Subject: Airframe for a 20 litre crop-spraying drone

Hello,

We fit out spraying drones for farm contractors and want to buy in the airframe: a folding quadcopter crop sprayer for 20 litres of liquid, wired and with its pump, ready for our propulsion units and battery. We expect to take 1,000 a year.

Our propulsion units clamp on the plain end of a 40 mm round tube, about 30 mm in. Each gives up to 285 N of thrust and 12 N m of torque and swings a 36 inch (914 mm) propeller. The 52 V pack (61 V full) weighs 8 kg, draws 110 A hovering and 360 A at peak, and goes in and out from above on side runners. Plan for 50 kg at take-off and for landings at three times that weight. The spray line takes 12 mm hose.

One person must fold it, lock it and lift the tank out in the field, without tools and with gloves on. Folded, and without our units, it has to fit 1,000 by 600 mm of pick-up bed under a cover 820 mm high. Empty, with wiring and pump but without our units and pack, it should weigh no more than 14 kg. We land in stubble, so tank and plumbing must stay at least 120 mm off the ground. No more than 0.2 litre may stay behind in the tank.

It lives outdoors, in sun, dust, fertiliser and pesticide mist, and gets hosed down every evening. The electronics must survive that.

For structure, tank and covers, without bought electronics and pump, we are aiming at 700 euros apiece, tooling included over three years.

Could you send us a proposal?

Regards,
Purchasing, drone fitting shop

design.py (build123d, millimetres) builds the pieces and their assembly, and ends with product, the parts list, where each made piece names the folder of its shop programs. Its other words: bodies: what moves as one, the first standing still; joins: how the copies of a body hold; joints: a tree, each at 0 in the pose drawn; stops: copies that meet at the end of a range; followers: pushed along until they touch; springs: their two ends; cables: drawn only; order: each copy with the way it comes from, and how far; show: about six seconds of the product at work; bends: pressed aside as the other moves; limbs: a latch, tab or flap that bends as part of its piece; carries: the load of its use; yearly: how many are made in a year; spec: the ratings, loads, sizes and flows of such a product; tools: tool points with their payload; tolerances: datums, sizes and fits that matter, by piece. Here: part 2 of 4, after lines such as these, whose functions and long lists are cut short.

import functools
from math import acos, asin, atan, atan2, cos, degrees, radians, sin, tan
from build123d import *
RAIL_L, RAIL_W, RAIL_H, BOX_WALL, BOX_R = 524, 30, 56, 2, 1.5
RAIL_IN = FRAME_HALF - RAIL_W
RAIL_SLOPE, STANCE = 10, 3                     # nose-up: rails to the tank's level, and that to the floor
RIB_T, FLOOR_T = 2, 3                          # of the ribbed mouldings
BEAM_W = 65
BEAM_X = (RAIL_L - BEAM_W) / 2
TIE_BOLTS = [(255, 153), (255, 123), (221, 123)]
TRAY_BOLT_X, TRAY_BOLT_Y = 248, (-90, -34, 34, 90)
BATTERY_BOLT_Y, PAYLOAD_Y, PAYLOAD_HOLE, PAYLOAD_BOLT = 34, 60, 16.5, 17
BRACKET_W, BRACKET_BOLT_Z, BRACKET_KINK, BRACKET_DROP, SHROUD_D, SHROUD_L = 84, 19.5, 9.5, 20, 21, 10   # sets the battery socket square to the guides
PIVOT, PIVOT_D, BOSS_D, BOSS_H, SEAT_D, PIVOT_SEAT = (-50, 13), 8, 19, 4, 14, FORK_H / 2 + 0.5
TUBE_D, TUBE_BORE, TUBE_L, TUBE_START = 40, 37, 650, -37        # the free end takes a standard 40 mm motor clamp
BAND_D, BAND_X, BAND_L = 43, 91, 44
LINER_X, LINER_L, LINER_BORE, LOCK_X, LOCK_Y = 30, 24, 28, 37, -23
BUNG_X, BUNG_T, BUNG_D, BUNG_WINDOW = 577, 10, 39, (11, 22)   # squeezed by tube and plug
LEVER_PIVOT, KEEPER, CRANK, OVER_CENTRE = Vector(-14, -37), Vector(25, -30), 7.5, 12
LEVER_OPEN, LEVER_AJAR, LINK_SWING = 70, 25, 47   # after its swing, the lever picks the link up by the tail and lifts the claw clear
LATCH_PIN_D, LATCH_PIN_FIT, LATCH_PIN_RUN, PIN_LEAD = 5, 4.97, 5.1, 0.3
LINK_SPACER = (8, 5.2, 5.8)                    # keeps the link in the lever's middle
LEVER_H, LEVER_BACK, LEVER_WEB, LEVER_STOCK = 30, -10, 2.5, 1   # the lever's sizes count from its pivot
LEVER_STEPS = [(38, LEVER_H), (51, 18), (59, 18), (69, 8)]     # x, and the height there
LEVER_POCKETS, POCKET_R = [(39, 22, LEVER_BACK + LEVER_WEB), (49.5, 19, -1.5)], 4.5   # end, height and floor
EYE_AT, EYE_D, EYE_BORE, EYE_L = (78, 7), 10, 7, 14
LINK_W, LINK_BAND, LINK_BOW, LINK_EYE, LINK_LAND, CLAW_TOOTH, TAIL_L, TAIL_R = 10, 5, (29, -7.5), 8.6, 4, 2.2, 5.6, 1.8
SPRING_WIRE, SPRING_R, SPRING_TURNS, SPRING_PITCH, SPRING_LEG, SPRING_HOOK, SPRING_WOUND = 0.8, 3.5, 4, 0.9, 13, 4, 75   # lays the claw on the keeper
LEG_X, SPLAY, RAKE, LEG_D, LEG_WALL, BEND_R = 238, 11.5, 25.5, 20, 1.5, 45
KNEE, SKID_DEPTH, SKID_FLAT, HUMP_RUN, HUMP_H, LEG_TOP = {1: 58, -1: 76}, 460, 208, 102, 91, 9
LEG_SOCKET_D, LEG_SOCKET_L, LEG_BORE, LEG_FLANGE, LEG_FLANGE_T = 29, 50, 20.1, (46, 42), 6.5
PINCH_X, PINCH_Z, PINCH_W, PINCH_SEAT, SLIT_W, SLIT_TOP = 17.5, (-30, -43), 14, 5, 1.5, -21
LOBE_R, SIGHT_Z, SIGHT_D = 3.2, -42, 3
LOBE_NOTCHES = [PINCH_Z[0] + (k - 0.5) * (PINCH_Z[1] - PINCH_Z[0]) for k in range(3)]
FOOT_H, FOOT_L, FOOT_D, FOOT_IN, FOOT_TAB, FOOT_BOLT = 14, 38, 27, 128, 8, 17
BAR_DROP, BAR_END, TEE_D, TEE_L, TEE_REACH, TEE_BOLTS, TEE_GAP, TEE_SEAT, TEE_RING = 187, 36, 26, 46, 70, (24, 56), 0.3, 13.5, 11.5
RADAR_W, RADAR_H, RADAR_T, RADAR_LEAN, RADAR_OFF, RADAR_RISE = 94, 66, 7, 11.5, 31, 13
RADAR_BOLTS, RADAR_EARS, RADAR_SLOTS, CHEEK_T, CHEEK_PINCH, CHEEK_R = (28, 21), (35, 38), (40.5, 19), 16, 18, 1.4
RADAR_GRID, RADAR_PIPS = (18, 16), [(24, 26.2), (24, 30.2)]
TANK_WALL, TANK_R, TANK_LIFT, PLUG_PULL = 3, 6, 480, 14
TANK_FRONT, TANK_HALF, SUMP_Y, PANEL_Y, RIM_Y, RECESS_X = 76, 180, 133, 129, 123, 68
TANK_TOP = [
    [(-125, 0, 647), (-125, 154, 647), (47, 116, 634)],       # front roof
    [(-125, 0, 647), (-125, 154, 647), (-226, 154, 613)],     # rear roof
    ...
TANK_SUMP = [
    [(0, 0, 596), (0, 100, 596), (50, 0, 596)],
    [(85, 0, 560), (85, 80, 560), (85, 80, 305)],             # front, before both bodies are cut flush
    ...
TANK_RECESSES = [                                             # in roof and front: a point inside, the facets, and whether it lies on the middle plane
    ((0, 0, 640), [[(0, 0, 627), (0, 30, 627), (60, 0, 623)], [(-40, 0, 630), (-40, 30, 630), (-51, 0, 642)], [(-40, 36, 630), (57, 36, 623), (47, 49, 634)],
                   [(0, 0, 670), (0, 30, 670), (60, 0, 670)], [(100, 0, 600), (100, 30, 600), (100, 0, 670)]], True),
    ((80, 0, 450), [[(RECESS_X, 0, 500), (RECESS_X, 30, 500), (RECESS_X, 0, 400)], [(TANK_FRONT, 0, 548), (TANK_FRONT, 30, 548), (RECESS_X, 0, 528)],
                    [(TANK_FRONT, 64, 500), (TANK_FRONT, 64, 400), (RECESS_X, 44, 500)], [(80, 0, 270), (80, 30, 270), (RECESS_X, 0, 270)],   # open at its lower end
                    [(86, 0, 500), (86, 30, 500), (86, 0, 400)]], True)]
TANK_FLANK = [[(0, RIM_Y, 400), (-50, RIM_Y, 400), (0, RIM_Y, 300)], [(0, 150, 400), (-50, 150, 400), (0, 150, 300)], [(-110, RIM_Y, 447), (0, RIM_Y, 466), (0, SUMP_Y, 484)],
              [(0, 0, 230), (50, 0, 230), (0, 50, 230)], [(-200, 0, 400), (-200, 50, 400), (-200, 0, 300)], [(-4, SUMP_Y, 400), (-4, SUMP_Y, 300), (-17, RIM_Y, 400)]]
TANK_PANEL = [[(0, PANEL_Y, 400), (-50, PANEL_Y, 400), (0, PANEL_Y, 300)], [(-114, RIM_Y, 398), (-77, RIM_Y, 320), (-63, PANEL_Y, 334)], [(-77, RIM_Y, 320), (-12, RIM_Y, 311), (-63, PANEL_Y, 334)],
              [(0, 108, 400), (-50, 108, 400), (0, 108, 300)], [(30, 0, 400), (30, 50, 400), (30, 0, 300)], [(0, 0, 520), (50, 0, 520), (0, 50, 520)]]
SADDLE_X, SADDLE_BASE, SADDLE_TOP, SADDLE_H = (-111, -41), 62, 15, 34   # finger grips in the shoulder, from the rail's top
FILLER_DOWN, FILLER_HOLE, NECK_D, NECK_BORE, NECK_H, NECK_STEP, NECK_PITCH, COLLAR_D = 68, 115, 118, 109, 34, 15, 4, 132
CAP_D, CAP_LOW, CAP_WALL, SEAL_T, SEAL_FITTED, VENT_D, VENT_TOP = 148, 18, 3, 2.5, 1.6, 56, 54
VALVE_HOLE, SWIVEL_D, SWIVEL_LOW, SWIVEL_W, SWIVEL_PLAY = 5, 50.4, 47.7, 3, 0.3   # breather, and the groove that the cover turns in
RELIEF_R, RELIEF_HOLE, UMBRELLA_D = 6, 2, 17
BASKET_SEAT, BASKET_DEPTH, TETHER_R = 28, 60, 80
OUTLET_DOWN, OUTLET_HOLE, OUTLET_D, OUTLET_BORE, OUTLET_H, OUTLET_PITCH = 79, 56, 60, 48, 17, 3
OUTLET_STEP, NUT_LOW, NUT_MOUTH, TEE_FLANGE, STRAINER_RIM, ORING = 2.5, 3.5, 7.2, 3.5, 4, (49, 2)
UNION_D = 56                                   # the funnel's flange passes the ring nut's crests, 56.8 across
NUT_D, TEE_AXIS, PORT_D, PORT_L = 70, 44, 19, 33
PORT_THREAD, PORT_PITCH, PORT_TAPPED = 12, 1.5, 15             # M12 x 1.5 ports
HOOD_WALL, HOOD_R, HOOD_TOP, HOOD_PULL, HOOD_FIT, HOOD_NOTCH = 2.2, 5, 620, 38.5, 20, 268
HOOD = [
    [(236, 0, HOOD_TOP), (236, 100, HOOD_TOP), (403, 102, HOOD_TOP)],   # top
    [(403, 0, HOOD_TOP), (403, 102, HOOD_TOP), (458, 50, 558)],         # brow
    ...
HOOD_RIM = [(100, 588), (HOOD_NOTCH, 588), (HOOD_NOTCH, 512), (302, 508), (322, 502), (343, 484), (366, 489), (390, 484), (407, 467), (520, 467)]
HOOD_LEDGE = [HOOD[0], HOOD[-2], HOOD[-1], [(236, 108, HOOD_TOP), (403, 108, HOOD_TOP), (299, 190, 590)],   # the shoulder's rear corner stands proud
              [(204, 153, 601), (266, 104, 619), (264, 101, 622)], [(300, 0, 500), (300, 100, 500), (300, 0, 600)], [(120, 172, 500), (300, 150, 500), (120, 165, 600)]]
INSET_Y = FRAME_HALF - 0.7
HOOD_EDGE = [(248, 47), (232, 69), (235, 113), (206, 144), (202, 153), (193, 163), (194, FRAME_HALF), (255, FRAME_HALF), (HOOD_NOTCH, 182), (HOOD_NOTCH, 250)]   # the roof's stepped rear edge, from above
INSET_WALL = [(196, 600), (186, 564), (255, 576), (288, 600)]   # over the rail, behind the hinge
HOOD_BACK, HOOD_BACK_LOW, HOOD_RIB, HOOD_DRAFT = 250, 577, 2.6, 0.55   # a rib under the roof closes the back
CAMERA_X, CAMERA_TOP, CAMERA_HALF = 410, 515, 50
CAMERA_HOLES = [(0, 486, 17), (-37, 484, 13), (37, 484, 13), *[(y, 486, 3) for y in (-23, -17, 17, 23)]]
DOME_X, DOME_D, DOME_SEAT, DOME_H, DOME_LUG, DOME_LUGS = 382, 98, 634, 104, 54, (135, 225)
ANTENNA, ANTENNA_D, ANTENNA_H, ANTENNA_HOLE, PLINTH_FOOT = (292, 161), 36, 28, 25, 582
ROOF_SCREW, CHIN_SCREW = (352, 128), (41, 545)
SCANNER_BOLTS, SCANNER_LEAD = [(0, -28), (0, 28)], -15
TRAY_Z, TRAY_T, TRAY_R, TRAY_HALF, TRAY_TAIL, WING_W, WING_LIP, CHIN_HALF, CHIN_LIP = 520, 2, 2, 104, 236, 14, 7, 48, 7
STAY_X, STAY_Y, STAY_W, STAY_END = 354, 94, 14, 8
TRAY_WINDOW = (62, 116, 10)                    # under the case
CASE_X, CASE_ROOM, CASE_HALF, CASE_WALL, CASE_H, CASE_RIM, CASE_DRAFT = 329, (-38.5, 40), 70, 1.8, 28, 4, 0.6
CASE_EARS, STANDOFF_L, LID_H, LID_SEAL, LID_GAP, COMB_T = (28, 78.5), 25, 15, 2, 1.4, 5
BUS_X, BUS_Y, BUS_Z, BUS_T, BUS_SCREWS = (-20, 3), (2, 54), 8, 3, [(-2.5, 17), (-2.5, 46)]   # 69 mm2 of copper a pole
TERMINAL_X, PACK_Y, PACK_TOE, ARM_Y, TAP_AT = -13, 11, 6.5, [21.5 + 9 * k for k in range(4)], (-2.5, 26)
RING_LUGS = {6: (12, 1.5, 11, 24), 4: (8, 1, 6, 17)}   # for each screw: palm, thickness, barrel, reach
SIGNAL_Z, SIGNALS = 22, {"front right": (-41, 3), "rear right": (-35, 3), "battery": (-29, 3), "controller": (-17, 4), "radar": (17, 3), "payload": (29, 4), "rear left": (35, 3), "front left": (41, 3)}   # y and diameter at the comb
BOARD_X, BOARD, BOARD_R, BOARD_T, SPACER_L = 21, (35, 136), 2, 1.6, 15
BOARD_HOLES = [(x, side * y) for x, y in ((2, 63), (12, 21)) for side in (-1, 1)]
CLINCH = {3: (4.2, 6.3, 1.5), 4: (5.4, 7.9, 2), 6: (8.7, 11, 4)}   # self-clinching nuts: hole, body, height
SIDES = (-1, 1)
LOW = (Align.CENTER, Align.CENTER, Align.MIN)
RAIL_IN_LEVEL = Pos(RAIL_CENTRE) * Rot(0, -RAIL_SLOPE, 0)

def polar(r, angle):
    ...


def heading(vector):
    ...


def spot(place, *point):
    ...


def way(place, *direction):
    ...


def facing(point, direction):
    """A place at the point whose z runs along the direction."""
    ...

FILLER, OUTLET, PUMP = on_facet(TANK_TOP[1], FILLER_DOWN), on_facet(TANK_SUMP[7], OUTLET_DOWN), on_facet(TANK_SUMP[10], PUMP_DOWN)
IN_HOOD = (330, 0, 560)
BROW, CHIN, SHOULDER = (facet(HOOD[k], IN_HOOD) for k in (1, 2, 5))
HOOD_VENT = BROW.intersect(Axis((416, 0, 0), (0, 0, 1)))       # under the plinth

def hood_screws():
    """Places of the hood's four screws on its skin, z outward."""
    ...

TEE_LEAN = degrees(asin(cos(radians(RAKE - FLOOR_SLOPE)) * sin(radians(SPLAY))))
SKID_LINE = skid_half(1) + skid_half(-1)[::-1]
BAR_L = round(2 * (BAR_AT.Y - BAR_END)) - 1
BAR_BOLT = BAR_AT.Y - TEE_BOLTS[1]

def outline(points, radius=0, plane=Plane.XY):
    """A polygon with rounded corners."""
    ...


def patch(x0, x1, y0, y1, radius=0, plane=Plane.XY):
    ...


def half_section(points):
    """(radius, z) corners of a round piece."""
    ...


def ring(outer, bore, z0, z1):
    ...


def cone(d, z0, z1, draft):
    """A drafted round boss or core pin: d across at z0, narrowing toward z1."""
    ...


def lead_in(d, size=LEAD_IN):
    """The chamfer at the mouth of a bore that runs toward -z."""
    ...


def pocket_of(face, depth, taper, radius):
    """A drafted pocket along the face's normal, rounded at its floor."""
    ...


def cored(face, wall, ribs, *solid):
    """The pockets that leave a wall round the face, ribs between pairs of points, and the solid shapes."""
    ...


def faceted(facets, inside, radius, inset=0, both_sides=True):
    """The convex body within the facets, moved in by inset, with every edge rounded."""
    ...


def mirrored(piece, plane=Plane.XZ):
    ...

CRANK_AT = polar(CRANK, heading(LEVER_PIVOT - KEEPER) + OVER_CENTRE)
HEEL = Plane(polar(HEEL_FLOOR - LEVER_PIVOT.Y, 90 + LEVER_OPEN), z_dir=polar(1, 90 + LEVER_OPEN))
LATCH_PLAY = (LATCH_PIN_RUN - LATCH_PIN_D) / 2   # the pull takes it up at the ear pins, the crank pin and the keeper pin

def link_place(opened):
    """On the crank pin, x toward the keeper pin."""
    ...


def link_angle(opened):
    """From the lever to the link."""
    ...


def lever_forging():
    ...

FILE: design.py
def make_latch_lever():
    """A channel that covers link and keeper; shut, the crook of its handle lies on the tube."""
    with BuildPart() as part:
        add(lever_forging())
        for plane in (HEEL, *[Plane((0, 0, up * LEVER_H / 2), z_dir=(0, 0, up)) for up in SIDES]):
            split(bisect_by=plane, keep=Keep.BOTTOM)
        for end, height, floor in LEVER_POCKETS:
            extrude(patch(-30, end, -height / 2, height / 2, POCKET_R, Plane.XZ.offset(-floor)), -30, mode=Mode.SUBTRACT)
        for at, d, height in (((0, 0), LATCH_PIN_RUN, LEVER_H), (CRANK_AT, LATCH_PIN_FIT, LEVER_H), (EYE_AT, EYE_D, LEVER_STEPS[-1][1])):
            with Locations(at):
                Hole(d / 2)
                with Locations(*[facing((0, 0, up * height / 2), (0, 0, up)) for up in SIDES]):
                    add(lead_in(d, PIN_LEAD), mode=Mode.SUBTRACT)
    return part.part


EYE_FIT = EYE_D + 0.04


def make_lever_eye():
    """Bright liner of the handle's hole, through which a safety strap goes round the tube."""
    with BuildPart() as part:
        add(ring(EYE_FIT, EYE_BORE, -EYE_L / 2, EYE_L / 2))
        chamfer(part.edges().filter_by(GeomType.CIRCLE).group_by(SortBy.RADIUS)[-1], PIN_LEAD)
    return part.part


CLAW_AT = Vector((KEEPER - link_place(0).position).length - LATCH_PLAY, 0)   # no slack with the arm on its stop, so the lever can't fall back over dead centre
SPRING_HOLE, CRANK_RISE = Vector(LINK_BOW).normalized() * SPRING_LEG, CRANK_AT.Y - LEVER_POCKETS[0][2]


def link_plan():
    claw = (LATCH_PIN_RUN + LINK_BAND) / 2
    tail = polar(TAIL_L, 180 + degrees(asin((CRANK_RISE - TAIL_R) / TAIL_L)) - link_angle(0) - LINK_SWING)
    with BuildSketch() as sketch:
        with BuildLine() as band:
            FilletPolyline((0, 0), LINK_BOW, CLAW_AT - Vector(LINK_LAND + 1, claw), CLAW_AT - Vector(0, claw), radius=10)
            bend = CenterArc(CLAW_AT, claw, -90, 90)
            PolarLine(bend @ 1, CLAW_TOOTH, 90)
        SlotArc(band.wire(), LINK_BAND)
        Circle(LINK_EYE / 2)
        with BuildSketch():
            with BuildLine():
                spread = degrees(acos((LINK_EYE / 2 - TAIL_R) / TAIL_L))
                left, right = (polar(1, heading(tail) + side * spread) for side in SIDES)
                ThreePointArc(tail + left * TAIL_R, tail * (1 + TAIL_R / TAIL_L), tail + right * TAIL_R)
                Polyline(tail + left * TAIL_R, left * LINK_EYE / 2, right * LINK_EYE / 2, tail + right * TAIL_R)
            make_face()
        fillet(sketch.vertices().sort_by_distance(SPRING_HOLE)[:2], 4)
    return sketch.sketch.face()


def make_latch_link():
    """The claw's tooth is square to the pull, so the load can't lift it, and the shut lever's web lies over its back."""
    with BuildPart() as part:
        extrude(link_plan(), LINK_W / 2, both=True)
        Hole(LATCH_PIN_RUN / 2)
        with Locations((SPRING_HOLE.X, SPRING_HOLE.Y, LINK_W / 2)):
            Hole(0.5, SPRING_HOOK)
    return part.part


SPRING_BEND = 1.2


def spring_line(opened):
    """In the link's frame: where the hooked leg meets the coil, and the angle that is wound until the other leg lies on the lever's web."""
    start = heading(SPRING_HOLE) + degrees(acos(SPRING_R / SPRING_LEG))
    tip = Vector(SPRING_LEG, -SPRING_R)
    end = 270 - link_angle(opened) - degrees(asin((CRANK_RISE - SPRING_WIRE / 2) / tip.length)) - heading(tip)
    return polar(SPRING_R, start), 360 * SPRING_TURNS + end - start


def spring_tips(opened):
    (start, wound), low = spring_line(opened), LINK_W / 2 + SPRING_BEND
    end = heading(start) + wound
    return SPRING_HOLE + Vector(0, 0, low - SPRING_HOOK), polar(SPRING_R, end) + polar(SPRING_LEG, end + 90) + Vector(0, 0, low + SPRING_PITCH * wound / 360)


def make_link_spacer():
    return ring(*LINK_SPACER[:2], 0, LINK_SPACER[2])


def make_link_spring(opened=0):
    """Torsion spring on the crank pin, as it stands with the lever so far open"""
    (start, wound), low = spring_line(opened), Vector(0, 0, LINK_W / 2 + SPRING_BEND)
    with BuildPart() as part:
        with BuildLine() as line:
            hook = FilletPolyline(SPRING_HOLE + low - Vector(0, 0, SPRING_HOOK), SPRING_HOLE + low, start + low, radius=SPRING_BEND)
        with BuildSketch(Plane(hook @ 0, z_dir=hook % 0)):
            Circle(SPRING_WIRE / 2)
        sweep(path=line.wire())
        high = low + Vector(0, 0, SPRING_PITCH * wound / 360)
        add(ring(2 * SPRING_R + SPRING_WIRE + 0.02, 2 * SPRING_R - SPRING_WIRE - 0.02, low.Z - SPRING_PITCH / 2, high.Z + SPRING_PITCH / 2))
        with Locations(facing(high + polar(SPRING_R, heading(start) + wound), polar(1, heading(start) + wound + 90))):
            Cylinder(SPRING_WIRE / 2, SPRING_LEG, align=LOW)
    return part.part


PIN_D, PIN_HEAD, PIN_HEAD_H, PIN_L, PIN_KEY, PIN_KEY_DEPTH, PIN_TAPPED = PIVOT_D - 0.04, 13, 3.5, 2 * PIVOT_SEAT - 0.1, 4, 3, 11


def make_pivot_pin():
    """Its head lies sunk in one boss, and the screw and washer that keep it in the other."""
    r, head, point = PIN_D / 2, PIN_HEAD / 2, 1 / tan(radians(59))
    tapped = PIN_TAPPED - PIN_L
    with BuildPart() as part:
        revolve(half_section([(0, PIN_HEAD_H), (head - 0.5, PIN_HEAD_H), (head, PIN_HEAD_H - 0.5), (head, 0), (r, 0), (r, 0.5 - PIN_L), (r - 0.5, -PIN_L), (0, -PIN_L)]), Axis.Z)
        revolve(half_section([(0, -PIN_L), (2, -PIN_L), (2, tapped), (1.65, tapped), (1.65, tapped + 3), (0, tapped + 3 + 1.65 * point)]), Axis.Z, mode=Mode.SUBTRACT)   # M4
        with BuildSketch(Plane.XY.offset(PIN_HEAD_H)):
            RegularPolygon(PIN_KEY / 2, 6, major_radius=False)
        extrude(amount=-PIN_KEY_DEPTH, mode=Mode.SUBTRACT)
        revolve(half_section([(0, PIN_HEAD_H), (PIN_KEY / 2, PIN_HEAD_H), (PIN_KEY / 2, 0), (0, -PIN_KEY / 2 * point)]), Axis.Z, mode=Mode.SUBTRACT)
    return part.part


LINER_D = TUBE_BORE - 0.15


def make_tube_liner():
    """Keeps the tube round at the socket's mouth and takes the lock screw"""
    with BuildPart() as part:
        add(ring(LINER_D, LINER_BORE, 0, LINER_L))
        chamfer(part.edges().filter_by(GeomType.CIRCLE).group_by(SortBy.RADIUS)[-1], 0.5)
        with Locations(facing((0, -LINER_D / 2, LOCK_X - LINER_X), (0, 1, 0))):
            Cylinder(2, 10, mode=Mode.SUBTRACT)
    return part.part


def make_arm_tube():
    with BuildPart() as part:
        add(ring(TUBE_D, TUBE_BORE, 0, TUBE_L))
        with Locations(facing((0, -TUBE_D / 2, LOCK_X - TUBE_START), (0, 1, 0))):
            Cylinder(2.1, 10, mode=Mode.SUBTRACT)
    return part.part


def make_arm_band():
    return ring(BAND_D, TUBE_D, 0, BAND_L)


ARM_PLUG = (12, 23, 30)


def make_plug_bung():
    """Parks the motor plug in the tube's mouth; two fingers draw both out to plug in a propulsion unit"""
    with BuildPart() as part:
        with BuildSketch():
            Circle(BUNG_D / 2)
            RectangleRounded(*BUNG_WINDOW, 3, mode=Mode.SUBTRACT)
        extrude(amount=BUNG_T)
    return part.part


# ---- Landing gear
LEG_FLANGE_PLANE = Plane.XY.rotated((-SPLAY, 0, 0))            # in the socket's frame: z up the leg, y outboard
LEG_BOLTS = [(x - LEG_X, y - RAIL_IN) for x, y in TIE_BOLTS]


@functools.cache
def leg_socket_casting():
    with BuildPart() as part:
        w, d = LEG_FLANGE[0] / 2, LEG_FLANGE[1] / 2
        extrude(-patch(-w - 0.5, w + 0.5, -d - 1, d, 5, Plane.XY.offset(7)), 22, taper=2)
        split(bisect_by=LEG_FLANGE_PLANE.offset(-LEG_FLANGE_T), keep=Keep.TOP)
        add(cone(LEG_SOCKET_D, 0, -LEG_SOCKET_L, 1))
        extrude(-patch(-PINCH_X - 5.5, -8, -PINCH_W / 2 - 0.5, PINCH_W / 2 + 0.5, 2), LEG_SOCKET_L, taper=1)
        extrude(patch(-PINCH_X - 9, 0.4 - LEG_SOCKET_D / 2, -1.7, 1.7, 1.1, Plane.XY.offset(-LEG_SOCKET_L)), LEG_SOCKET_L - LEG_FLANGE_T - 0.5, taper=0.8, mode=Mode.SUBTRACT)
        split(bisect_by=LEG_FLANGE_PLANE.offset(1), keep=Keep.BOTTOM)
        add(cone(LEG_BORE - 0.6, -LEG_SOCKET_L, -LEG_TOP + 4, 1.4), mode=Mode.SUBTRACT)
    return part.part


@functools.cache
def make_leg_socket_a():
    with BuildPart() as part:
        add(leg_socket_casting())
        split(bisect_by=LEG_FLANGE_PLANE, keep=Keep.BOTTOM)
        r = LEG_BORE / 2
        revolve(half_section([(0, -LEG_TOP), (r, -LEG_TOP), (r, 0.6 - LEG_SOCKET_L), (r + 0.6, -LEG_SOCKET_L), (0, -LEG_SOCKET_L)]), Axis.Z, mode=Mode.SUBTRACT)
        with Locations(LEG_FLANGE_PLANE):
            with Locations(*LEG_BOLTS):
                Cylinder(2.5, 2 * LEG_FLANGE_T + 1, mode=Mode.SUBTRACT)
        extrude(patch(-70, -4, -110, SLIT_TOP + 10, 25, Plane.XZ), SLIT_W / 2, both=True, mode=Mode.SUBTRACT)
        with Locations(*[facing((-PINCH_X, 0, z), (0, 1, 0)) for z in PINCH_Z]):
            Cylinder(2, 20, mode=Mode.SUBTRACT)
            Cylinder(2.25, 10, align=LOW, mode=Mode.SUBTRACT)
            add(ring(8, 0, PINCH_SEAT, 20), mode=Mode.SUBTRACT)
        for z in LOBE_NOTCHES:
            extrude(outline([(-PINCH_X, z), (-PINCH_X - 20, z - 20), (-PINCH_X - 20, z + 20)], LOBE_R, Plane.XZ), PINCH_W, both=True, mode=Mode.SUBTRACT)
        with Locations(facing((0, 0, SIGHT_Z), (0, 1, 0))):
            Cylinder(SIGHT_D / 2, LEG_SOCKET_D, align=LOW, mode=Mode.SUBTRACT)
    return part.part


def make_leg_socket_b():
    return mirrored(make_leg_socket_a())


def make_skid():
    with BuildPart() as part:
        with BuildLine() as line:
            FilletPolyline(*SKID_LINE, radius=BEND_R)
        with BuildSketch(Plane(SKID_LINE[0], z_dir=(0, -1, 0))):
            Circle(LEG_D / 2)
            Circle(LEG_D / 2 - LEG_WALL, mode=Mode.SUBTRACT)
        sweep(path=line.wire())
    return part.part


def make_foot():
    """A slit rubber collar, pushed along the skid and drawn shut at its tab."""
    r = FOOT_D / 2
    with BuildPart() as part:
        with BuildSketch(Plane.YZ):
            Circle(r)
            add(outline([(-r, -FOOT_H), (r, -FOOT_H), (r - 2, -5), (2 - r, -5)], 1))
            add(outline([(-10, 8), (10, 8), (FOOT_TAB / 2, 13.5), (FOOT_TAB / 2, 23), (-FOOT_TAB / 2, 23), (-FOOT_TAB / 2, 13.5)]))
            Circle(LEG_D / 2, mode=Mode.SUBTRACT)
            add(patch(-0.6, 0.6, 0, 30), mode=Mode.SUBTRACT)
        extrude(amount=FOOT_L / 2, both=True)
        for end in SIDES:
            split(bisect_by=Plane((end * FOOT_L / 2, 0, 12), z_dir=(end, 0, 0.9)), keep=Keep.BOTTOM)
        with Locations(facing((0, 0, FOOT_BOLT), (0, 1, 0))):
            Hole(1.7)
    return part.part


def make_crossbar():
    with BuildPart() as part:
        add(ring(LEG_D, LEG_D - 2 * LEG_WALL, -BAR_L / 2, BAR_L / 2))
        with Locations(*[facing((0, 0, side * BAR_BOLT), (1, 0, 0)) for side in SIDES]):
            Hole(2.25)
    return part.part


def barrel(d, x0, x1):
    """A cylinder along x whose ends are drafted toward +z."""
    with BuildPart() as part:
        with Locations(((x0 + x1) / 2, 0)):
            Cylinder(d / 2, x1 - x0 + 2, rotation=(0, 90, 0))
        for x, end in zip((x0, x1), SIDES):
            split(bisect_by=Plane((x, 0, 0), z_dir=(end, 0, tan(radians(1)))), keep=Keep.BOTTOM)
    return part.part


TEE_TURN = Rot(0, 0, 90 - TEE_LEAN)


def tee_seats():
    """The room for the leg and for the crossbar."""
    return [TEE_TURN * barrel(LEG_D, -TEE_L / 2 - 2, TEE_L / 2 + 2), barrel(LEG_D, BAR_END, TEE_REACH + 2)]


def tee_slots():
    """Three slots in the seam along the leg."""
    with BuildPart() as part:
        for x0, x1 in ((-19, -6), (-2, 2), (6, 19)):
            extrude(TEE_TURN * patch(x0, x1, LEG_D / 2 - 2, TEE_D / 2 + 2), 2, taper=5)
    return part.part


@functools.cache
def make_tee_half_a():
    """x runs along the crossbar from the leg's axis, z out of the joint face."""
    boss, crest = Vector(TEE_BOLTS[0], 0), [spot(TEE_TURN, k * (TEE_L / 2 - 0.5), 1.2) for k in SIDES]
    with BuildSketch() as fan:
        add(outline([crest[0], boss + polar(TEE_RING, -70), boss + polar(TEE_RING, 60), crest[1]]))
        with Locations(boss):
            Circle(TEE_RING + 0.1)
            hub = Circle(5.3)
    with BuildPart() as part:
        extrude(fan.sketch, TEE_SEAT - 0.2, taper=1)
        spokes = [(boss, spot(TEE_TURN, x, 0)) for x in (-11, 1, 13)] + [(boss, boss + polar(TEE_RING, angle)) for angle in (-95, -35, 35, 95)]
        for pocket in cored(fan.face(), RIB_T, spokes, hub):
            extrude(Pos(0, 0, TEE_SEAT) * -pocket, TEE_SEAT - FLOOR_T - TEE_GAP, taper=0.7, mode=Mode.SUBTRACT)
        add([TEE_TURN * barrel(TEE_D, -TEE_L / 2, TEE_L / 2), barrel(TEE_D, BAR_END - 2.2, TEE_REACH)])
        with Locations(*[(x, 0) for x in TEE_BOLTS]):
            add(cone(10.5, 0, TEE_SEAT, 1))
            add(cone(4.8, 0, TEE_SEAT, 0.6), mode=Mode.SUBTRACT)
        add([*tee_seats(), tee_slots()], mode=Mode.SUBTRACT)
        split(bisect_by=Plane.XY.offset(TEE_GAP), keep=Keep.TOP)
    return part.part


def make_tee_half_b():
    return mirrored(make_tee_half_a())


def make_radar_plate():
    w, h = RADAR_W / 2, RADAR_H / 2
    def four(p):
        return [(a * p[0], b * p[1]) for a in SIDES for b in SIDES]
    with BuildPart() as part:
        extrude(patch(-w, w, -h, h, 5), RADAR_T - 0.5, taper=1)
        (x, y), face = RADAR_GRID, Plane.XY.offset(RADAR_T)
        for x0, x1, y0, y1 in ((0, x, 0, y), (x, w - 1.2, 0, y), (0, x, y, h + 5), (x, RADAR_SLOTS[0] - 2, y, h + 5)):
            for a, b in four((1, 1)):
                extrude(-patch(a * (x0 + 0.9), a * (x1 - 0.9), b * (y0 + 0.9), b * (y1 - 0.9), 1, face), RADAR_T - 2.5, taper=1, mode=Mode.SUBTRACT)
        with BuildSketch():
            with Locations(*four(RADAR_SLOTS)):
                SlotOverall(23, 10, rotation=90)
        extrude(amount=RADAR_T + 0.5, taper=1)
        with Locations((-x, 0), (x, 0), *[p for pip in RADAR_PIPS for p in four(pip)]):
            add(cone(4.8, 0, RADAR_T, 1))
            add(cone(2, RADAR_T, 3, 1), mode=Mode.SUBTRACT)
        with Locations(*four(RADAR_EARS)):
            add(cone(15, 0, RADAR_T, 1))
            add(cone(9, RADAR_T, 3, 1), mode=Mode.SUBTRACT)
            Hole(1.7)
        with Locations(*four(RADAR_BOLTS)):
            add(cone(10.5, 0, RADAR_T, 1))
            add(cone(6.5, RADAR_T, 3, 1), mode=Mode.SUBTRACT)
            Hole(1.7)
        with BuildSketch(face.offset(0.5)):
            with Locations(*four(RADAR_SLOTS)):
                SlotOverall(19, 6, rotation=90)
        extrude(amount=-RADAR_T - 0.5, taper=1, mode=Mode.SUBTRACT)
    return part.part


CHEEK_ANGLE = 54                               # half the angle between the two plates' normals
CHEEK_EAR = Rot(0, 0, 20)                      # turned so that a key reaches the pinch screw


def cheek_face(side):
    """A plate's seat on the radar cheek: origin under the plate's middle, x outward."""
    return Rot(0, 0, side * CHEEK_ANGLE) * Pos(RADAR_OFF, side * RADAR_RISE, 0)


def cheek_holes():
    """(mouth, inward direction, diameter, depth) of the cheek's screw holes."""
    seats = [(spot(cheek_face(side), 0, k * RADAR_BOLTS[1], CHEEK_T / 2 + 1), way(cheek_face(side), -1, 0, 0), 3.4, 5) for side in SIDES for k in SIDES]
    return seats + [(spot(CHEEK_EAR, -CHEEK_PINCH, 5, CHEEK_T / 2), way(CHEEK_EAR, 0, -1, 0), 4.5, 11)]


@functools.cache
def radar_cheek_moulding():
    nose = Vector(RADAR_OFF / cos(radians(CHEEK_ANGLE)), 0)
    tips = [spot(cheek_face(side), 0, side * (RADAR_BOLTS[1] + 10), 0) for side in SIDES]
    backs = [spot(cheek_face(side), -13, side * (RADAR_BOLTS[1] + 10), 0) for side in SIDES]
    wings = outline([nose, tips[1], backs[1], (-3, 9), (-3, -9), backs[0], tips[0]], 4)
    with BuildPart() as part:
        with BuildSketch():
            add(wings)
            hub = Circle(LEG_D / 2 + 3.5)
            add(CHEEK_EAR * patch(-CHEEK_PINCH - 6, 0, -5, 5, 1.5))
        extrude(amount=CHEEK_T, taper=0.6)
        for pocket in cored(wings, 3, [((0, 0), polar(RADAR_OFF, side * CHEEK_ANGLE)) for side in SIDES], hub):
            rounded = Face(pocket.outer_wire().offset_2d(-CHEEK_R).offset_2d(CHEEK_R))
            add(pocket_of(Pos(0, 0, CHEEK_T) * (rounded if rounded.normal_at().Z < 0 else -rounded), CHEEK_T - FLOOR_T, 0.6, 1), mode=Mode.SUBTRACT)
        add(cone(LEG_D - 0.2, CHEEK_T, 0, 0.6), mode=Mode.SUBTRACT)
        extrude(CHEEK_EAR * -patch(-CHEEK_PINCH - 8, 0, -1, 1, plane=Plane.XY.offset(CHEEK_T)), CHEEK_T, taper=0.6, mode=Mode.SUBTRACT)
    return part.part


def make_radar_cheek():
    with BuildPart() as part:
        add(radar_cheek_moulding())
        Hole(LEG_D / 2)
        for mouth, inward, d, depth in cheek_holes():
            with Locations(facing(mouth, inward)):
                Cylinder(d / 2, depth, align=LOW, mode=Mode.SUBTRACT)
    return part.part


# ---- Tank
def seam(edges, *bodies):
    """The edges in which the bodies' skins meet."""
    return [e for e in edges if all(b.shell().distance_to(e @ 0.5) < 0.001 for b in bodies)]


@functools.cache
def tank_body(inset=0):
    """The tank's skin, or with inset the room inside it."""
    with BuildPart() as part:
        bodies = [faceted(TANK_TOP, (-100, 0, 580), TANK_R, inset), faceted(TANK_SUMP, (-50, 0, 450), TANK_R, inset)]
        add(bodies)
        fillet(seam(part.edges(), *bodies), 3 + inset)
        split(bisect_by=Plane.YZ.offset(TANK_FRONT - inset), keep=Keep.BOTTOM)
        fillet(part.faces().sort_by(Axis.X)[-1].edges(), TANK_R - 0.5 - inset)
        hollows = [(faceted(facets, inside, 3, -inset, middle), middle) for inside, facets, middle in TANK_RECESSES]
        hollows.append((faceted(TANK_FLANK, (-50, 140, 400), 3, -inset, False) - faceted(TANK_PANEL, (-50, 120, 400), TANK_R, inset, False), False))
        for hollow, middle in hollows:
            add([hollow] if middle else [hollow, hollow.mirror(Plane.XZ)], mode=Mode.SUBTRACT)
        for x in SADDLE_X:
            def at(dx, y, z):
                return tuple(spot(RAIL_IN_LEVEL, x + dx, y, RAIL_H / 2 + z))
            facets = [[at(e * SADDLE_BASE / 2, 0, 0), at(e * SADDLE_BASE / 2, 9, 0), at(e * SADDLE_TOP / 2, 0, SADDLE_H)] for e in SIDES]
            facets += [[at(0, 0, z), at(9, 0, z), at(0, 9, z)] for z in (-15, SADDLE_H)] + [[at(0, y, 0), at(9, y, 0), at(0, y, 9)] for y in (RAIL_IN + 10, TANK_HALF + 20)]
            left = faceted(facets, at(0, 170, 5), 8, -inset, False)
            for saddle in (left, left.mirror(Plane.XZ)):
                add(saddle, mode=Mode.SUBTRACT)
                fillet(seam(part.edges(Select.LAST), saddle, bodies[0]), TANK_R - 0.5 - inset)
    return part.part


def make_tank():
    with BuildPart() as part:
        add(tank_body())
        add(tank_body(TANK_WALL), mode=Mode.SUBTRACT)
        for place, d in ((FILLER, FILLER_HOLE), (OUTLET, OUTLET_HOLE)):
            with Locations(place):
                Cylinder(d / 2, 3 * TANK_WALL, mode=Mode.SUBTRACT)
    return part.part


def thread_wall(d, pitch, z0, z1, moulded, inside=False):
    """Corners of a threaded wall from its root z0 to its mouth z1; as moulded, it has draft and stock. The thread is cut on the lathe, not moulded"""
    if not moulded:
        return [(d / 2, z0), (d / 2, z1 + 0.5), (d / 2 + 0.5, z1)] if inside else [(d / 2, z0), (d / 2, z1 - 0.5), (d / 2 - 0.5, z1)]
    r, draft = (d / 2 - 0.55 * pitch - 0.1, -0.2) if inside else (d / 2 + 0.3, 0.2)
    return [(r + draft, z0), (r, z1)]


def make_filler_neck(moulded=False):
    """Spin-welded into the tank's roof; the ledge in its mouth carries the basket."""
    r, bore, hole, collar = NECK_D / 2, NECK_BORE / 2, FILLER_HOLE / 2 - 0.1, COLLAR_D / 2
    with BuildPart() as part:
        revolve(half_section([(bore + 1, -3), (hole - 0.3, -3), (hole, 0), (collar, 0), (collar - 0.3, 13), (collar - 2.7, 13), (collar - 3, 3), (r + 0.7, 3), *[(r + 0.5, NECK_STEP)] * (not moulded),
                              *thread_wall(NECK_D, NECK_PITCH, NECK_STEP, NECK_H, moulded), (bore + 0.1, NECK_H), (bore, BASKET_SEAT), (bore - 2, BASKET_SEAT), (bore - 1.9, BASKET_SEAT - 2), (bore + 0.6, BASKET_SEAT - 2)]), Axis.Z)
        extrude(patch(-TETHER_R - 3, 1 - collar, -5, 5, 3), 3, taper=1)
        with Locations((-TETHER_R + 2, 0)):
            Hole(2)
    return part.part


SEAL_D, SEAL_BORE = NECK_D + 0.08, NECK_BORE - 4
CAP_IN, CAP_MOUTH = NECK_H + SEAL_FITTED, CAP_LOW + 3

def make_filler_cap(moulded=False):
    r, skirt, vent, top, w = CAP_D / 2, NECK_D / 2 + 2.6, VENT_D / 2, CAP_IN + CAP_WALL, CAP_WALL
    with BuildPart() as part:
        revolve(half_section([(VALVE_HOLE / 2, VENT_TOP), (vent - 1, VENT_TOP), (vent, VENT_TOP - 1), (vent + 0.3, top), (r - 9, top), (r - 8, top + 2), (r - 5.5, top + 2), (r - 2.5, top), (r - 0.6, top - 4), (r, CAP_LOW),
                              (r - w, CAP_LOW), (r - w - 0.5, top - 5), (r - 6, CAP_IN + 1), (skirt + 0.3, CAP_IN), (skirt, CAP_MOUTH), *thread_wall(NECK_D, NECK_PITCH, CAP_IN, CAP_MOUTH, moulded, True)[::-1],
                              (SEAL_BORE / 2 + 1, CAP_IN), (SEAL_BORE / 2 + 0.8, CAP_IN + 1), (SWIVEL_D / 2 - 1.5, CAP_IN + 1), (SWIVEL_D / 2 - 1.8, VENT_TOP - w), (VALVE_HOLE / 2, VENT_TOP - w)]), Axis.Z)
        if not moulded:
            add(ring(VENT_D + 2, SWIVEL_D, SWIVEL_LOW, SWIVEL_LOW + SWIVEL_W), mode=Mode.SUBTRACT)
        with BuildSketch(Plane.XY.offset(CAP_LOW)):    # grip ribs
            with PolarLocations(r - 0.4, 8, 22.5):
                RectangleRounded(4, 9, 1.5)
        extrude(amount=top - 3 - CAP_LOW, taper=1.5)
        for middle, length, width, height in (((vent + r - 8) / 2, r - 6 - vent, 2, 1.5), (r - 7, 3.4, 9, 4)):   # ribs across the recess, and lugs on the rim
            with BuildSketch(Plane.XY.offset(top)):
                with PolarLocations(middle, 4, 45):
                    RectangleRounded(length, width, 0.8)
            extrude(amount=height, taper=3)
        with PolarLocations(RELIEF_R, 3):
            Hole(RELIEF_HOLE / 2)
    return part.part


def make_cap_seal():
    """Closed-cell foam, which a hand's torque on the cap squeezes by a third"""
    return ring(SEAL_D, SEAL_BORE, 0, SEAL_T)


COVER_LOW, TAB_LOW, TETHER_LOW = SWIVEL_LOW + SWIVEL_PLAY, 53, 23
TETHER_BEND = COVER_LOW - TETHER_LOW
TETHER_AT = Vector(1 + TETHER_BEND - TETHER_R, TETHER_LOW)


def cover_tab():
    return outline([(14, -25), (47, -6), (47, 6), (14, 25)], 3, Plane.XY.offset(TAB_LOW))


def make_vent_cover():
    """Shields the breather and tethers the cap; its bead turns in the cap's groove, so the strap stands still while the cap is unscrewed."""
    vent, top = VENT_D / 2, VENT_TOP + 3
    with BuildPart() as part:
        with BuildSketch(Plane.XY.offset(COVER_LOW)):
            Circle(vent + 3)
        extrude(amount=top - COVER_LOW)
        fillet(part.edges().sort_by(Axis.Z)[-1], 2.5)
        extrude(cover_tab(), top - TAB_LOW)
        with BuildSketch(Plane.XZ):
            with BuildLine():
                under, over = [CenterArc(TETHER_AT, TETHER_BEND + t, 90, 90, mode=Mode.PRIVATE) for t in (0, 3)]
                add([under, over])
                Polyline(under @ 0, (-vent, COVER_LOW), (-vent, COVER_LOW + 3), over @ 0)
                Line(under @ 1, over @ 1)
            make_face()
        extrude(amount=3.5, both=True)
        bead, bore, lip = SWIVEL_D / 2 + SWIVEL_PLAY, vent + SWIVEL_PLAY, SWIVEL_LOW + SWIVEL_W - SWIVEL_PLAY
        revolve(half_section([(0, COVER_LOW), (bore, COVER_LOW), (bead, COVER_LOW + 0.4), (bead, lip), (bore, lip), (bore - 0.1, VENT_TOP), (UMBRELLA_D / 2 + 2, VENT_TOP), (UMBRELLA_D / 2 + 1.5, VENT_TOP + 1.5), (0, VENT_TOP + 1.5)]), Axis.Z, mode=Mode.SUBTRACT)
        extrude(patch(-2.5, 2.5, -vent - 1.2, vent + 1.2, plane=Plane.XY.offset(COVER_LOW - 1)), VENT_TOP - COVER_LOW + 2, mode=Mode.SUBTRACT)   # air groove
    return part.part


def make_filler_basket():
    """Catches dirt when the tank is filled"""
    r, z, low = NECK_BORE / 2 - 1.3, BASKET_SEAT, BASKET_SEAT - BASKET_DEPTH
    with BuildPart() as part:
        revolve(half_section([(0, low), (r - 7, low), (r - 1.5, z), (r + 1, z), (r + 1, z + 2), (r - 3, z + 2), (r - 8.5, low + 1.6), (0, low + 1.6)]), Axis.Z)
        with BuildSketch(Plane.XY.offset(low)):
            with PolarLocations(28, 24):
                Rectangle(26, 1.2)
        extrude(amount=1.6, mode=Mode.SUBTRACT)
    return part.part


def make_outlet_neck(moulded=False):
    """Spin-welded into the sump; the strainer is shut in between its ledge and the funnel."""
    r, bore, hole, seat = OUTLET_D / 2, OUTLET_BORE / 2, OUTLET_HOLE / 2 - 0.1, OUTLET_H - STRAINER_RIM
    with BuildPart() as part:
        revolve(half_section([(bore + 2.3, -3), (hole - 0.3, -3), (hole, 0), (r + 3, 0), (r + 3, OUTLET_STEP), *thread_wall(OUTLET_D, OUTLET_PITCH, OUTLET_STEP, OUTLET_H, moulded),
                              (bore + 0.25, OUTLET_H), (bore + 0.2, seat), (bore - 2, seat), (bore - 1.9, seat - 2), (bore + 2.1, seat - 2)]), Axis.Z)
    return part.part


def make_ring_nut(moulded=False):
    r, top = OUTLET_D / 2, OUTLET_H + TEE_FLANGE
    with BuildPart() as part:
        revolve(half_section([(r + 0.7, NUT_LOW), (r + 3, NUT_LOW), (r + 2.7, top + 1.5), (r + 1.2, top + 3), (21, top + 3), (21, top),
                              *thread_wall(OUTLET_D, OUTLET_PITCH, top, NUT_MOUTH, moulded, True), (r + 0.6, NUT_MOUTH)]), Axis.Z)
        with BuildSketch(Plane.XY.offset(NUT_LOW)):
            with PolarLocations(NUT_D / 2 - 2, 24):
                RectangleRounded(4, 3, 1)
        extrude(amount=top - 4, taper=1)
    return part.part


FUNNEL_END, FUNNEL_MOUTH = OUTLET_H + 16.5, 25
PORTS = [facing((0, side * PORT_L, TEE_AXIS), (0, side, 0)) for side in SIDES]


def make_outlet_funnel():
    """Union flange with the O-ring's groove; the tee is welded on once the ring nut is over it."""
    z, r, seal, mouth = OUTLET_H, UNION_D / 2, sum(ORING) / 2, FUNNEL_MOUTH / 2
    with BuildPart() as part:
        revolve(half_section([(17.5, z), (seal - 1.3, z), (seal - 1.3, z + 1.5), (seal + 1.3, z + 1.5), (seal + 1.3, z), (r, z), (r - 0.1, z + TEE_FLANGE), (20.5, z + TEE_FLANGE), (20.3, z + 11.5),
                              (14.5, FUNNEL_END), (mouth, FUNNEL_END), (mouth, FUNNEL_END - 2.5), (17.3, z + 10)]), Axis.Z)
    return part.part


def tee_cores():
    """The tee's waterway: its stem, and the bore of each port."""
    return [cone(21.6, FUNNEL_END - 2.5, TEE_AXIS + 6.5, 1)] + [port * cone(PORT_THREAD - PORT_PITCH - 0.1, 0, 5 - PORT_L, 0.55) for port in PORTS]


def outlet_tee_moulding():
    z, spigot = FUNNEL_END, FUNNEL_MOUTH / 2 - 0.1
    with BuildPart() as part:
        revolve(half_section([(0, z - 2.5), (spigot, z - 2.5), (spigot, z), (14.5, z), (14, TEE_AXIS + 8), (12, TEE_AXIS + 9.7), (0, TEE_AXIS + 10)]), Axis.Z)
        with Locations(facing((0, 0, TEE_AXIS), (0, 1, 0))):
            Cylinder(PORT_D / 2, 2 * PORT_L)
        add(tee_cores(), mode=Mode.SUBTRACT)
    return part.part


def make_outlet_tee():
    with BuildPart() as part:
        add(outlet_tee_moulding())
        with Locations(*PORTS):
            CounterBoreHole((PORT_THREAD - PORT_PITCH) / 2, PORT_THREAD / 2, PORT_TAPPED, PORT_L - 5)
    return part.part


# ---- Hood
CAP_SLOPE = SHOULDER.z_dir.get_angle(Vector(0, 0, 1))
CAP_SEAT = Plane.XY.rotated((-CAP_SLOPE, 0, 0))
ANTENNA_FOOT = SHOULDER.intersect(Axis((*ANTENNA, 0), (0, 0, 1)))
ANTENNAS = [Pos(ANTENNA[0], side * ANTENNA[1], ANTENNA_FOOT.Z) * Rot(0, 0, 90 - 90 * side) for side in SIDES]


def make_antenna_cap():
    """Moulded apart from the hood and bonded to its shoulder"""
    with BuildPart() as part:
        add(cone(ANTENNA_D, ANTENNA_H, -10, -1))
        fillet(part.edges().sort_by(Axis.Z)[-1], 2)
        with BuildPart(mode=Mode.SUBTRACT) as room:
            add(cone(ANTENNA_D - 2 * HOOD_WALL, ANTENNA_H - HOOD_WALL, -10, -1))
            fillet(room.edges().sort_by(Axis.Z)[-1], HOOD_WALL / 2)
        split(bisect_by=CAP_SEAT, keep=Keep.TOP)
    return part.part


def hood_ridge():
    """Roof and brow, where the plinth sits on them."""
    (x0, _, z0), _, (x1, _, z1) = HOOD[1]
    with BuildPart() as part:
        extrude(outline([(200, z0), (x0, z0), (x1, z1), (x1, 400), (200, 400)], HOOD_R, Plane.XZ), 100, both=True)
    return part.part


SCANNER_HOLES = [(SCANNER_LEAD, 0, 12)] + [(*p, 3.4) for p in SCANNER_BOLTS]


def make_plinth():
    """Clamped between roof and radar; the dome stands on its spigot and two screw bosses. Moulded apart from the hood"""
    r, w, floor = DOME_D / 2, HOOD_WALL, HOOD_TOP + HOOD_WALL
    spigot = r - w - 0.2
    with BuildPart() as part:
        with BuildSketch(Plane.XZ.shift_origin((DOME_X, 0, 0))) as section:
            add(outline([(r + 0.6, PLINTH_FOOT), (r, DOME_SEAT), (spigot, DOME_SEAT), (spigot - 0.1, DOME_SEAT + 2.5), (spigot - 1.1, DOME_SEAT + 2.5), (spigot - 1.3, floor),
                         (0, floor), (0, HOOD_TOP), (r - w, HOOD_TOP), (r - w + 0.6, PLINTH_FOOT)]))
            fillet([section.vertices().sort_by_distance(corner)[0] for corner in ((spigot - 1.3, floor), (r - w, HOOD_TOP))], w / 2)
        revolve(axis=Axis((DOME_X, 0, 0), (0, 0, 1)))
        with Locations((DOME_X, 0)):
            with Locations(*[polar(DOME_LUG, a) for a in DOME_LUGS]):
                add(cone(7, DOME_SEAT, HOOD_TOP, -1))
        for angle in DOME_LUGS:
            extrude(Pos(DOME_X, 0, HOOD_TOP) * Rot(0, 0, angle) * patch(r - 1, DOME_LUG, -1.3, 1.3), DOME_SEAT - HOOD_TOP, taper=1)
            with Locations(Vector(DOME_X, 0) + polar(DOME_LUG, angle)):
                add(cone(2.3, DOME_SEAT, HOOD_TOP, 0.5), mode=Mode.SUBTRACT)
        for x, y, d in SCANNER_HOLES:
            with Locations((DOME_X + x, y, floor)):
                Hole(d / 2)
        add(hood_ridge(), mode=Mode.SUBTRACT)
    return part.part


@functools.cache
def hood_body(inset=0):
    with BuildPart() as part:
        add([faceted(HOOD, IN_HOOD, HOOD_R, inset), faceted(HOOD_LEDGE, (200, 0, 560), 3, inset)])
        x, y, z = CAMERA_X, CAMERA_HALF, CAMERA_TOP
        bay = [[(x, 0, 400), (x, y, 400), (x, 0, z)], [(x, 0, z - 18), (x, y, z - 18), (x + 22, 0, z)], [(x, y, 400), (x, y, z), (x + 22, y + 3, z)],
               [(x + 70, 0, 400), (x + 70, y, 400), (x + 70, 0, z)], [(x, 0, 440), (x, y, 440), (x + 9, 0, 440)]]
        add(faceted(bay, (x + 10, 0, 470), 2, -inset), mode=Mode.SUBTRACT)
    return part.part


def under_hood():
    """All that lies beyond the hood's rim."""
    with BuildPart() as part:
        extrude(outline([(-100, HOOD_RIM[0][1]), *HOOD_RIM[1:-1], (800, HOOD_RIM[-1][1]), (800, 100), (-100, 100)], plane=Plane.XZ), 300, both=True)
    return part.part


def rib_faces(root, normal):
    """Outer and inner face of a rib that hangs under the roof and thins along the mould's pull."""
    thinning = way(Rot(0, -HOOD_PULL, 0), -tan(radians(HOOD_DRAFT)), 0, 0)
    return [Plane(Vector(root) - normal * depth, z_dir=normal * side + thinning) for side, depth in ((1, 0), (-1, HOOD_RIB))]


BACK_FACES = rib_faces((HOOD_BACK, 0, HOOD_TOP - HOOD_WALL), way(Rot(0, -HOOD_PULL, 0), 0, 0, 1))
INSET_FACES = rib_faces((INSET_WALL[-1][0], INSET_Y, INSET_WALL[-1][1]), Vector(0, 1, 0))


@functools.cache
def hood_moulding():
    with BuildPart() as ribs:
        extrude(outline(INSET_WALL, 1, Plane.XZ.offset(-INSET_Y)), 5, both=True)
        for plane in (INSET_FACES[0], INSET_FACES[1].offset(1)):
            split(bisect_by=plane, keep=Keep.BOTTOM)
        mirror(about=Plane.XZ)
        with BuildPart():
            extrude(patch(150, 300, HOOD_BACK_LOW, HOOD_TOP, plane=Plane.XZ), INSET_Y - 1.8, both=True)
            for plane in BACK_FACES:
                split(bisect_by=plane, keep=Keep.BOTTOM)
        add(hood_body(HOOD_WALL / 2), mode=Mode.INTERSECT)
    edge = HOOD_EDGE + [(0, HOOD_EDGE[-1][1])]
    with BuildPart() as part:
        add(hood_body())
        add(hood_body(HOOD_WALL), mode=Mode.SUBTRACT)
        add(under_hood(), mode=Mode.SUBTRACT)
        extrude(outline(edge + [(x, -y) for x, y in edge[::-1]], 2), 2 * HOOD_TOP, mode=Mode.SUBTRACT)
        add(ribs)
    return part.part


def hood_holes():
    """(mouth, inward direction, diameter) of the holes drilled in the hood."""
    holes = [(p.position, way(p, 0, 0, -1), 3.4) for p in hood_screws()] + [(Vector(CAMERA_X, y, z), Vector(-1, 0, 0), d) for y, z, d in CAMERA_HOLES]
    holes += [(p.position, -way(p, CAP_SEAT.z_dir), ANTENNA_HOLE) for p in ANTENNAS] + [(HOOD_VENT, -BROW.z_dir, 10)]
    return holes + [(Vector(DOME_X + x, y, HOOD_TOP), Vector(0, 0, -1), d) for x, y, d in SCANNER_HOLES]


def make_hood():
    with BuildPart() as part:
        add(hood_moulding())
        for mouth, inward, d in hood_holes():
            with Locations(facing(mouth, inward)):
                Cylinder(d / 2, 2 * HOOD_WALL + 1, mode=Mode.SUBTRACT)
    return part.part


def make_dome():
    with BuildPart() as part:
        add(cone(DOME_D, 0, DOME_H, 1))
        fillet(part.edges().sort_by(Axis.Z)[-1], 5)
        for angle in DOME_LUGS:
            turned = Plane.XY.rotated((0, 0, angle))
            extrude(patch(DOME_D / 2 - 6, DOME_D / 2 + 1.5, -5, 5, 2.2, turned), DOME_H - 6, taper=0.8)
            extrude(patch(DOME_D / 2 - 6, DOME_LUG + 4, -4, 4, 3, turned), 2.5, taper=1)
            with Locations(polar(DOME_LUG, angle)):
                Hole(1.6)
        with BuildPart(mode=Mode.SUBTRACT) as room:
            add(cone(DOME_D - 2 * HOOD_WALL, 0, DOME_H - HOOD_WALL, 1))
            fillet(room.edges().sort_by(Axis.Z)[-1], 5 - HOOD_WALL)
    return part.part


TRAY_MID = TRAY_Z - TRAY_T / 2
TRAY_PLAN = [(280, TRAY_HALF), (362, TRAY_HALF), (426, CHIN_HALF), (430, CHIN_HALF)]
CASE_POSTS = [(a * CASE_EARS[0], b * CASE_EARS[1]) for a in SIDES for b in SIDES]


def tray_flaps():
    """Each bent flap of the tray: its width, the corners of its middle line, and its holes (place, diameter)."""
    under = [p * Pos(0, 0, -HOOD_WALL - TRAY_T / 2) for p in hood_screws()]
    middle = Axis((0, 0, TRAY_MID), (1, 0, 0))
    seat = RAIL_IN_LEVEL * Pos(0, 0, -RAIL_H / 2 - TRAY_T / 2)
    flaps = [(2 * TRAY_HALF, [Vector(TRAY_PLAN[0][0], 0, TRAY_MID), Plane(seat).intersect(middle), spot(seat, TRAY_TAIL, 0, 0)], [(seat * Pos(TRAY_BOLT_X, y), 4.5) for y in TRAY_BOLT_Y])]
    knee, hole = Plane(under[3]).intersect(middle), Vector(under[3].position.X, 0, under[3].position.Z)
    flaps.append((2 * CHIN_HALF, [Vector(TRAY_PLAN[-1][0], 0, TRAY_MID), knee, hole + (hole - knee).normalized() * CHIN_LIP], [(p, 4.2) for p in under[2:]]))
    for side, place in zip(SIDES, under):
        out = Vector(SHOULDER.z_dir.X, side * SHOULDER.z_dir.Y).normalized()
        knee = Vector(place.position.X, place.position.Y, TRAY_MID) - out * (ROOF_SCREW[1] - TRAY_HALF - 6)
        top = Plane(place).intersect(Axis(knee, (0, 0, 1)))
        flaps.append((WING_W, [knee - out * 6, knee, top, place.position + (place.position - top).normalized() * WING_LIP], [(place, 4.2)]))
    return flaps


def bent_strip(width, corners, holes):
    with BuildPart() as part:
        with BuildLine() as line:
            FilletPolyline(*corners, radius=TRAY_R + TRAY_T / 2)
        with BuildSketch(Plane(corners[0], x_dir=(0, 0, 1), z_dir=corners[1] - corners[0])):
            Rectangle(TRAY_T, width)
        sweep(path=line.wire())
        for place, d in holes:
            with Locations(place):
                Cylinder(d / 2, 2 * TRAY_T, mode=Mode.SUBTRACT)
    return part.part


TRAY_HOLES = [(CASE_X + x, y, 4.2) for x, y in CASE_POSTS] + [(STAY_X, side * STAY_Y, 4.5) for side in SIDES]


def tray_floor():
    with BuildSketch() as sketch:
        add(outline(TRAY_PLAN + [(x, -y) for x, y in TRAY_PLAN[::-1]]))
        with Locations((CASE_X, 0)):
            RectangleRounded(*TRAY_WINDOW, mode=Mode.SUBTRACT)
    return sketch.sketch.face()


def make_tray():
    """Carries the electronics and the hood"""
    with BuildPart() as part:
        extrude(Pos(0, 0, TRAY_MID) * tray_floor(), TRAY_T / 2, both=True)
        add([bent_strip(*flap) for flap in tray_flaps()])
        for x, y, d in TRAY_HOLES:
            with Locations((x, y, TRAY_MID)):
                Cylinder(d / 2, 2 * TRAY_T, mode=Mode.SUBTRACT)
    return part.part


def stay_strip():
    """As a flap of the tray: from its foot on the tray up to the front beam's top."""
    foot, head = Pos(STAY_X, 0, TRAY_Z + TRAY_T / 2), RAIL_IN_LEVEL * Pos(TRAY_BOLT_X, 0, (RAIL_H + TRAY_T) / 2)
    return STAY_W, [spot(foot, STAY_END, 0), spot(foot, -STAY_END - 2, 0), spot(head, RAIL_L / 2 - TRAY_BOLT_X + 1, 0), spot(head, -STAY_END, 0)], [(foot, 4.5), (head, 4.5)]


def make_tray_stay():
    """Braces the tray, so that the nose bears a hand's push and a hard landing"""
    return bent_strip(*stay_strip())


BRACKET_KNEE = spot(RAIL_IN_LEVEL, BEAM_X - (BEAM_W + TRAY_T) / 2, 0, BRACKET_KINK)
SOCKET_SEAT = Pos(BRACKET_KNEE - Vector(TRAY_T / 2, 0, BRACKET_DROP)) * Rot(0, -90, 0)


def bracket_strip():
    """As a flap of the tray, about the battery socket's seat; x runs up the guides."""
    seat, wall = Pos(0, 0, -TRAY_T / 2), Pos(BRACKET_DROP, 0, -TRAY_T / 2) * Rot(0, -RAIL_SLOPE, 0)
    holes = [(place * Pos(x, side * BATTERY_BOLT_Y), d) for place, x, d in ((seat, 0, CLINCH[4][0]), (wall, BRACKET_BOLT_Z - BRACKET_KINK, 4.5)) for side in SIDES]
    return BRACKET_W, [spot(seat, 2 - BRACKET_DROP, 0), wall.position, spot(wall, RAIL_H / 2 - BOX_R - BRACKET_KINK, 0)], holes + [(seat, SHROUD_D + 0.5)]


def make_socket_bracket():
    """Kinked by the rails' slope, so that the pack's blades enter the socket straight"""
    return bent_strip(*bracket_strip())


GASKET_X, GASKET_W, GASKET_L, GASKET_T, GASKET_BEND = 200, 10, 300, 2, 2


def gasket_section():
    """A foot on the front beam's top and a lip that the hood's back bends over, in level x and z."""
    top, back = Plane(RAIL_IN_LEVEL * Pos(0, 0, RAIL_H / 2)), BACK_FACES[1]
    half = [(GASKET_W, top, 0), (GASKET_W, top, GASKET_T), (GASKET_T + 1, top, GASKET_T), (GASKET_T, back, GASKET_BEND)]
    posts = [(GASKET_X + end * width / 2, plane, lift) for end in (1, -1) for width, plane, lift in half[::end]]
    return [(x, plane.intersect(Axis((x, 0, 0), (0, 0, 1))).Z + lift) for x, plane, lift in posts]


def make_hood_gasket():
    """Rubber lip that keeps splashes from the filler out of the hood's back. The hood only sheds spray: all that lies under it is sealed"""
    with BuildPart() as part:
        extrude(outline(gasket_section(), plane=Plane.XZ), GASKET_L / 2, both=True)
    return part.part


# ---- Sealed power case
COMB_X, BUS_TOP, LID_Z = CASE_ROOM[0] - COMB_T, BUS_Z + BUS_T, CASE_H + LID_GAP
BUS_NUTS = [(TERMINAL_X, PACK_Y, 6), *[(TERMINAL_X, y, 4) for y in ARM_Y], (*TAP_AT, 4)]
BUS_HOLES = [(x, y, CLINCH[d][0]) for x, y, d in BUS_NUTS] + [(*p, 3.4) for p in BUS_SCREWS]
CASE_BOSSES = [(x, side * y, BUS_Z) for side in SIDES for x, y in BUS_SCREWS] + [(BOARD_X + x, y, BUS_TOP) for x, y in BOARD_HOLES]
PACK_EXIT = PACK_Y - (TERMINAL_X - COMB_X - COMB_T / 2) * tan(radians(PACK_TOE))
COMB_LEADS = [(side * y, BUS_TOP + RING_LUGS[screw][2] / 2, d) for side in SIDES for y, screw, d in [(PACK_EXIT, 6, 9), *[(y, 4, 5) for y in ARM_Y]]] + [(y, SIGNAL_Z, d) for y, d in SIGNALS.values()]


def case_plan(back, grow, z):
    """The case's room, grown at the front and the sides."""
    return patch(back, CASE_ROOM[1] + grow, -CASE_HALF - grow, CASE_HALF + grow, 1 + grow / 2, Plane.XY.offset(z))


def tub_skin():
    with BuildPart() as part:
        extrude(-case_plan(COMB_X - CASE_WALL, CASE_WALL, CASE_H), CASE_H, taper=CASE_DRAFT)
    return part.part


def tub_window():
    """The leads' way out; it widens toward the rim."""
    jamb = [(BUS_Y[1], BUS_Z + 1), (BUS_Y[1] + 2, CASE_H + 5)]
    with BuildPart() as part:
        extrude(outline(jamb + [(-y, z) for y, z in jamb[::-1]], 2, Plane.YZ.offset(COMB_X)), 10, both=True)
    return part.part


def make_case_tub():
    """Its back is a slot for the cable comb; the ears sit on the tray's standoffs and limit the lid's squeeze."""
    with BuildPart() as part:
        add(tub_skin())
        extrude(-case_plan(COMB_X - CASE_WALL - 0.5, CASE_RIM, CASE_H), CASE_WALL)
        for x0, x1 in (CASE_ROOM[0] + CASE_WALL, CASE_ROOM[1]), (COMB_X, CASE_ROOM[0]):
            add(pocket_of(-patch(x0, x1, -CASE_HALF, CASE_HALF, 1.3, Plane.XY.offset(CASE_H)), CASE_H - CASE_WALL, CASE_DRAFT, CASE_WALL / 2), mode=Mode.SUBTRACT)
        add(tub_window(), mode=Mode.SUBTRACT)
        extrude(patch(BUS_X[0] - 14, BUS_X[1], -0.8, 0.8, plane=Plane.XY.offset(CASE_WALL)), 19, taper=CASE_DRAFT)   # parts the poles
        fillet(part.edges(Select.LAST).group_by(Axis.Z)[0], CASE_WALL / 2)
        for x, y, z in CASE_BOSSES:
            with Locations((x, y)):
                add(cone(7, z, CASE_WALL, -1))
                add(cone(4, z, CASE_WALL, CASE_DRAFT), mode=Mode.SUBTRACT)
        seat = STANDOFF_L - TRAY_T
        for x, y in CASE_POSTS:
            extrude(-patch(x - 1.2, x + 1.2, y, y * (CASE_HALF + 1) / CASE_EARS[1], plane=Plane.XY.offset(CASE_H)), CASE_H - seat + 1, taper=1)
        with Locations(*CASE_POSTS):
            add([cone(8, CASE_H, seat - 2, 1), cone(8, CASE_H, LID_Z, 1)])
            add(cone(4.5, seat, seat - 2, -10), mode=Mode.SUBTRACT)
            Hole(1.7)
    return part.part


def make_case_lid():
    with BuildPart() as part:
        extrude(case_plan(CASE_ROOM[0] - CASE_WALL, CASE_WALL, 0), LID_H, taper=1)
        with BuildSketch():
            add(case_plan(COMB_X, CASE_RIM, 0))
            with GridLocations(2 * CASE_EARS[0], 0, 2, 1):
                SlotCenterToCenter(2 * CASE_EARS[1], 8, rotation=90)
        extrude(amount=CASE_WALL, taper=1)
        add(pocket_of(case_plan(CASE_ROOM[0], 0, 0), LID_H - CASE_WALL, 1, 0.7), mode=Mode.SUBTRACT)
        with Locations(*CASE_POSTS):
            Hole(1.7)
    return part.part


def make_lid_seal():
    with BuildPart() as part:
        extrude(case_plan(COMB_X, CASE_RIM, 0), LID_SEAL)
        extrude(case_plan(CASE_ROOM[0], 0, 0), LID_SEAL, mode=Mode.SUBTRACT)
    return part.part


COMB_GRIP = 0.4


def make_cable_comb():
    """Seals and grips every lead. The knife slits through which the finished leads are laid in are not drawn"""
    with BuildPart() as part:
        extrude(patch(-CASE_HALF, CASE_HALF, CASE_WALL, CASE_H), COMB_T)
        for y, z, d in COMB_LEADS:
            with Locations((y, z)):
                Hole((d - COMB_GRIP) / 2)
    return part.part


def make_bus_bar():
    with BuildPart() as part:
        extrude(patch(*BUS_X, *BUS_Y, 2), BUS_T)
        for x, y, d in BUS_HOLES:
            with Locations((x, y)):
                Hole(d / 2)
    return part.part


BOARD_TAPS = [(TAP_AT[0] - BOARD_X, side * TAP_AT[1]) for side in SIDES]
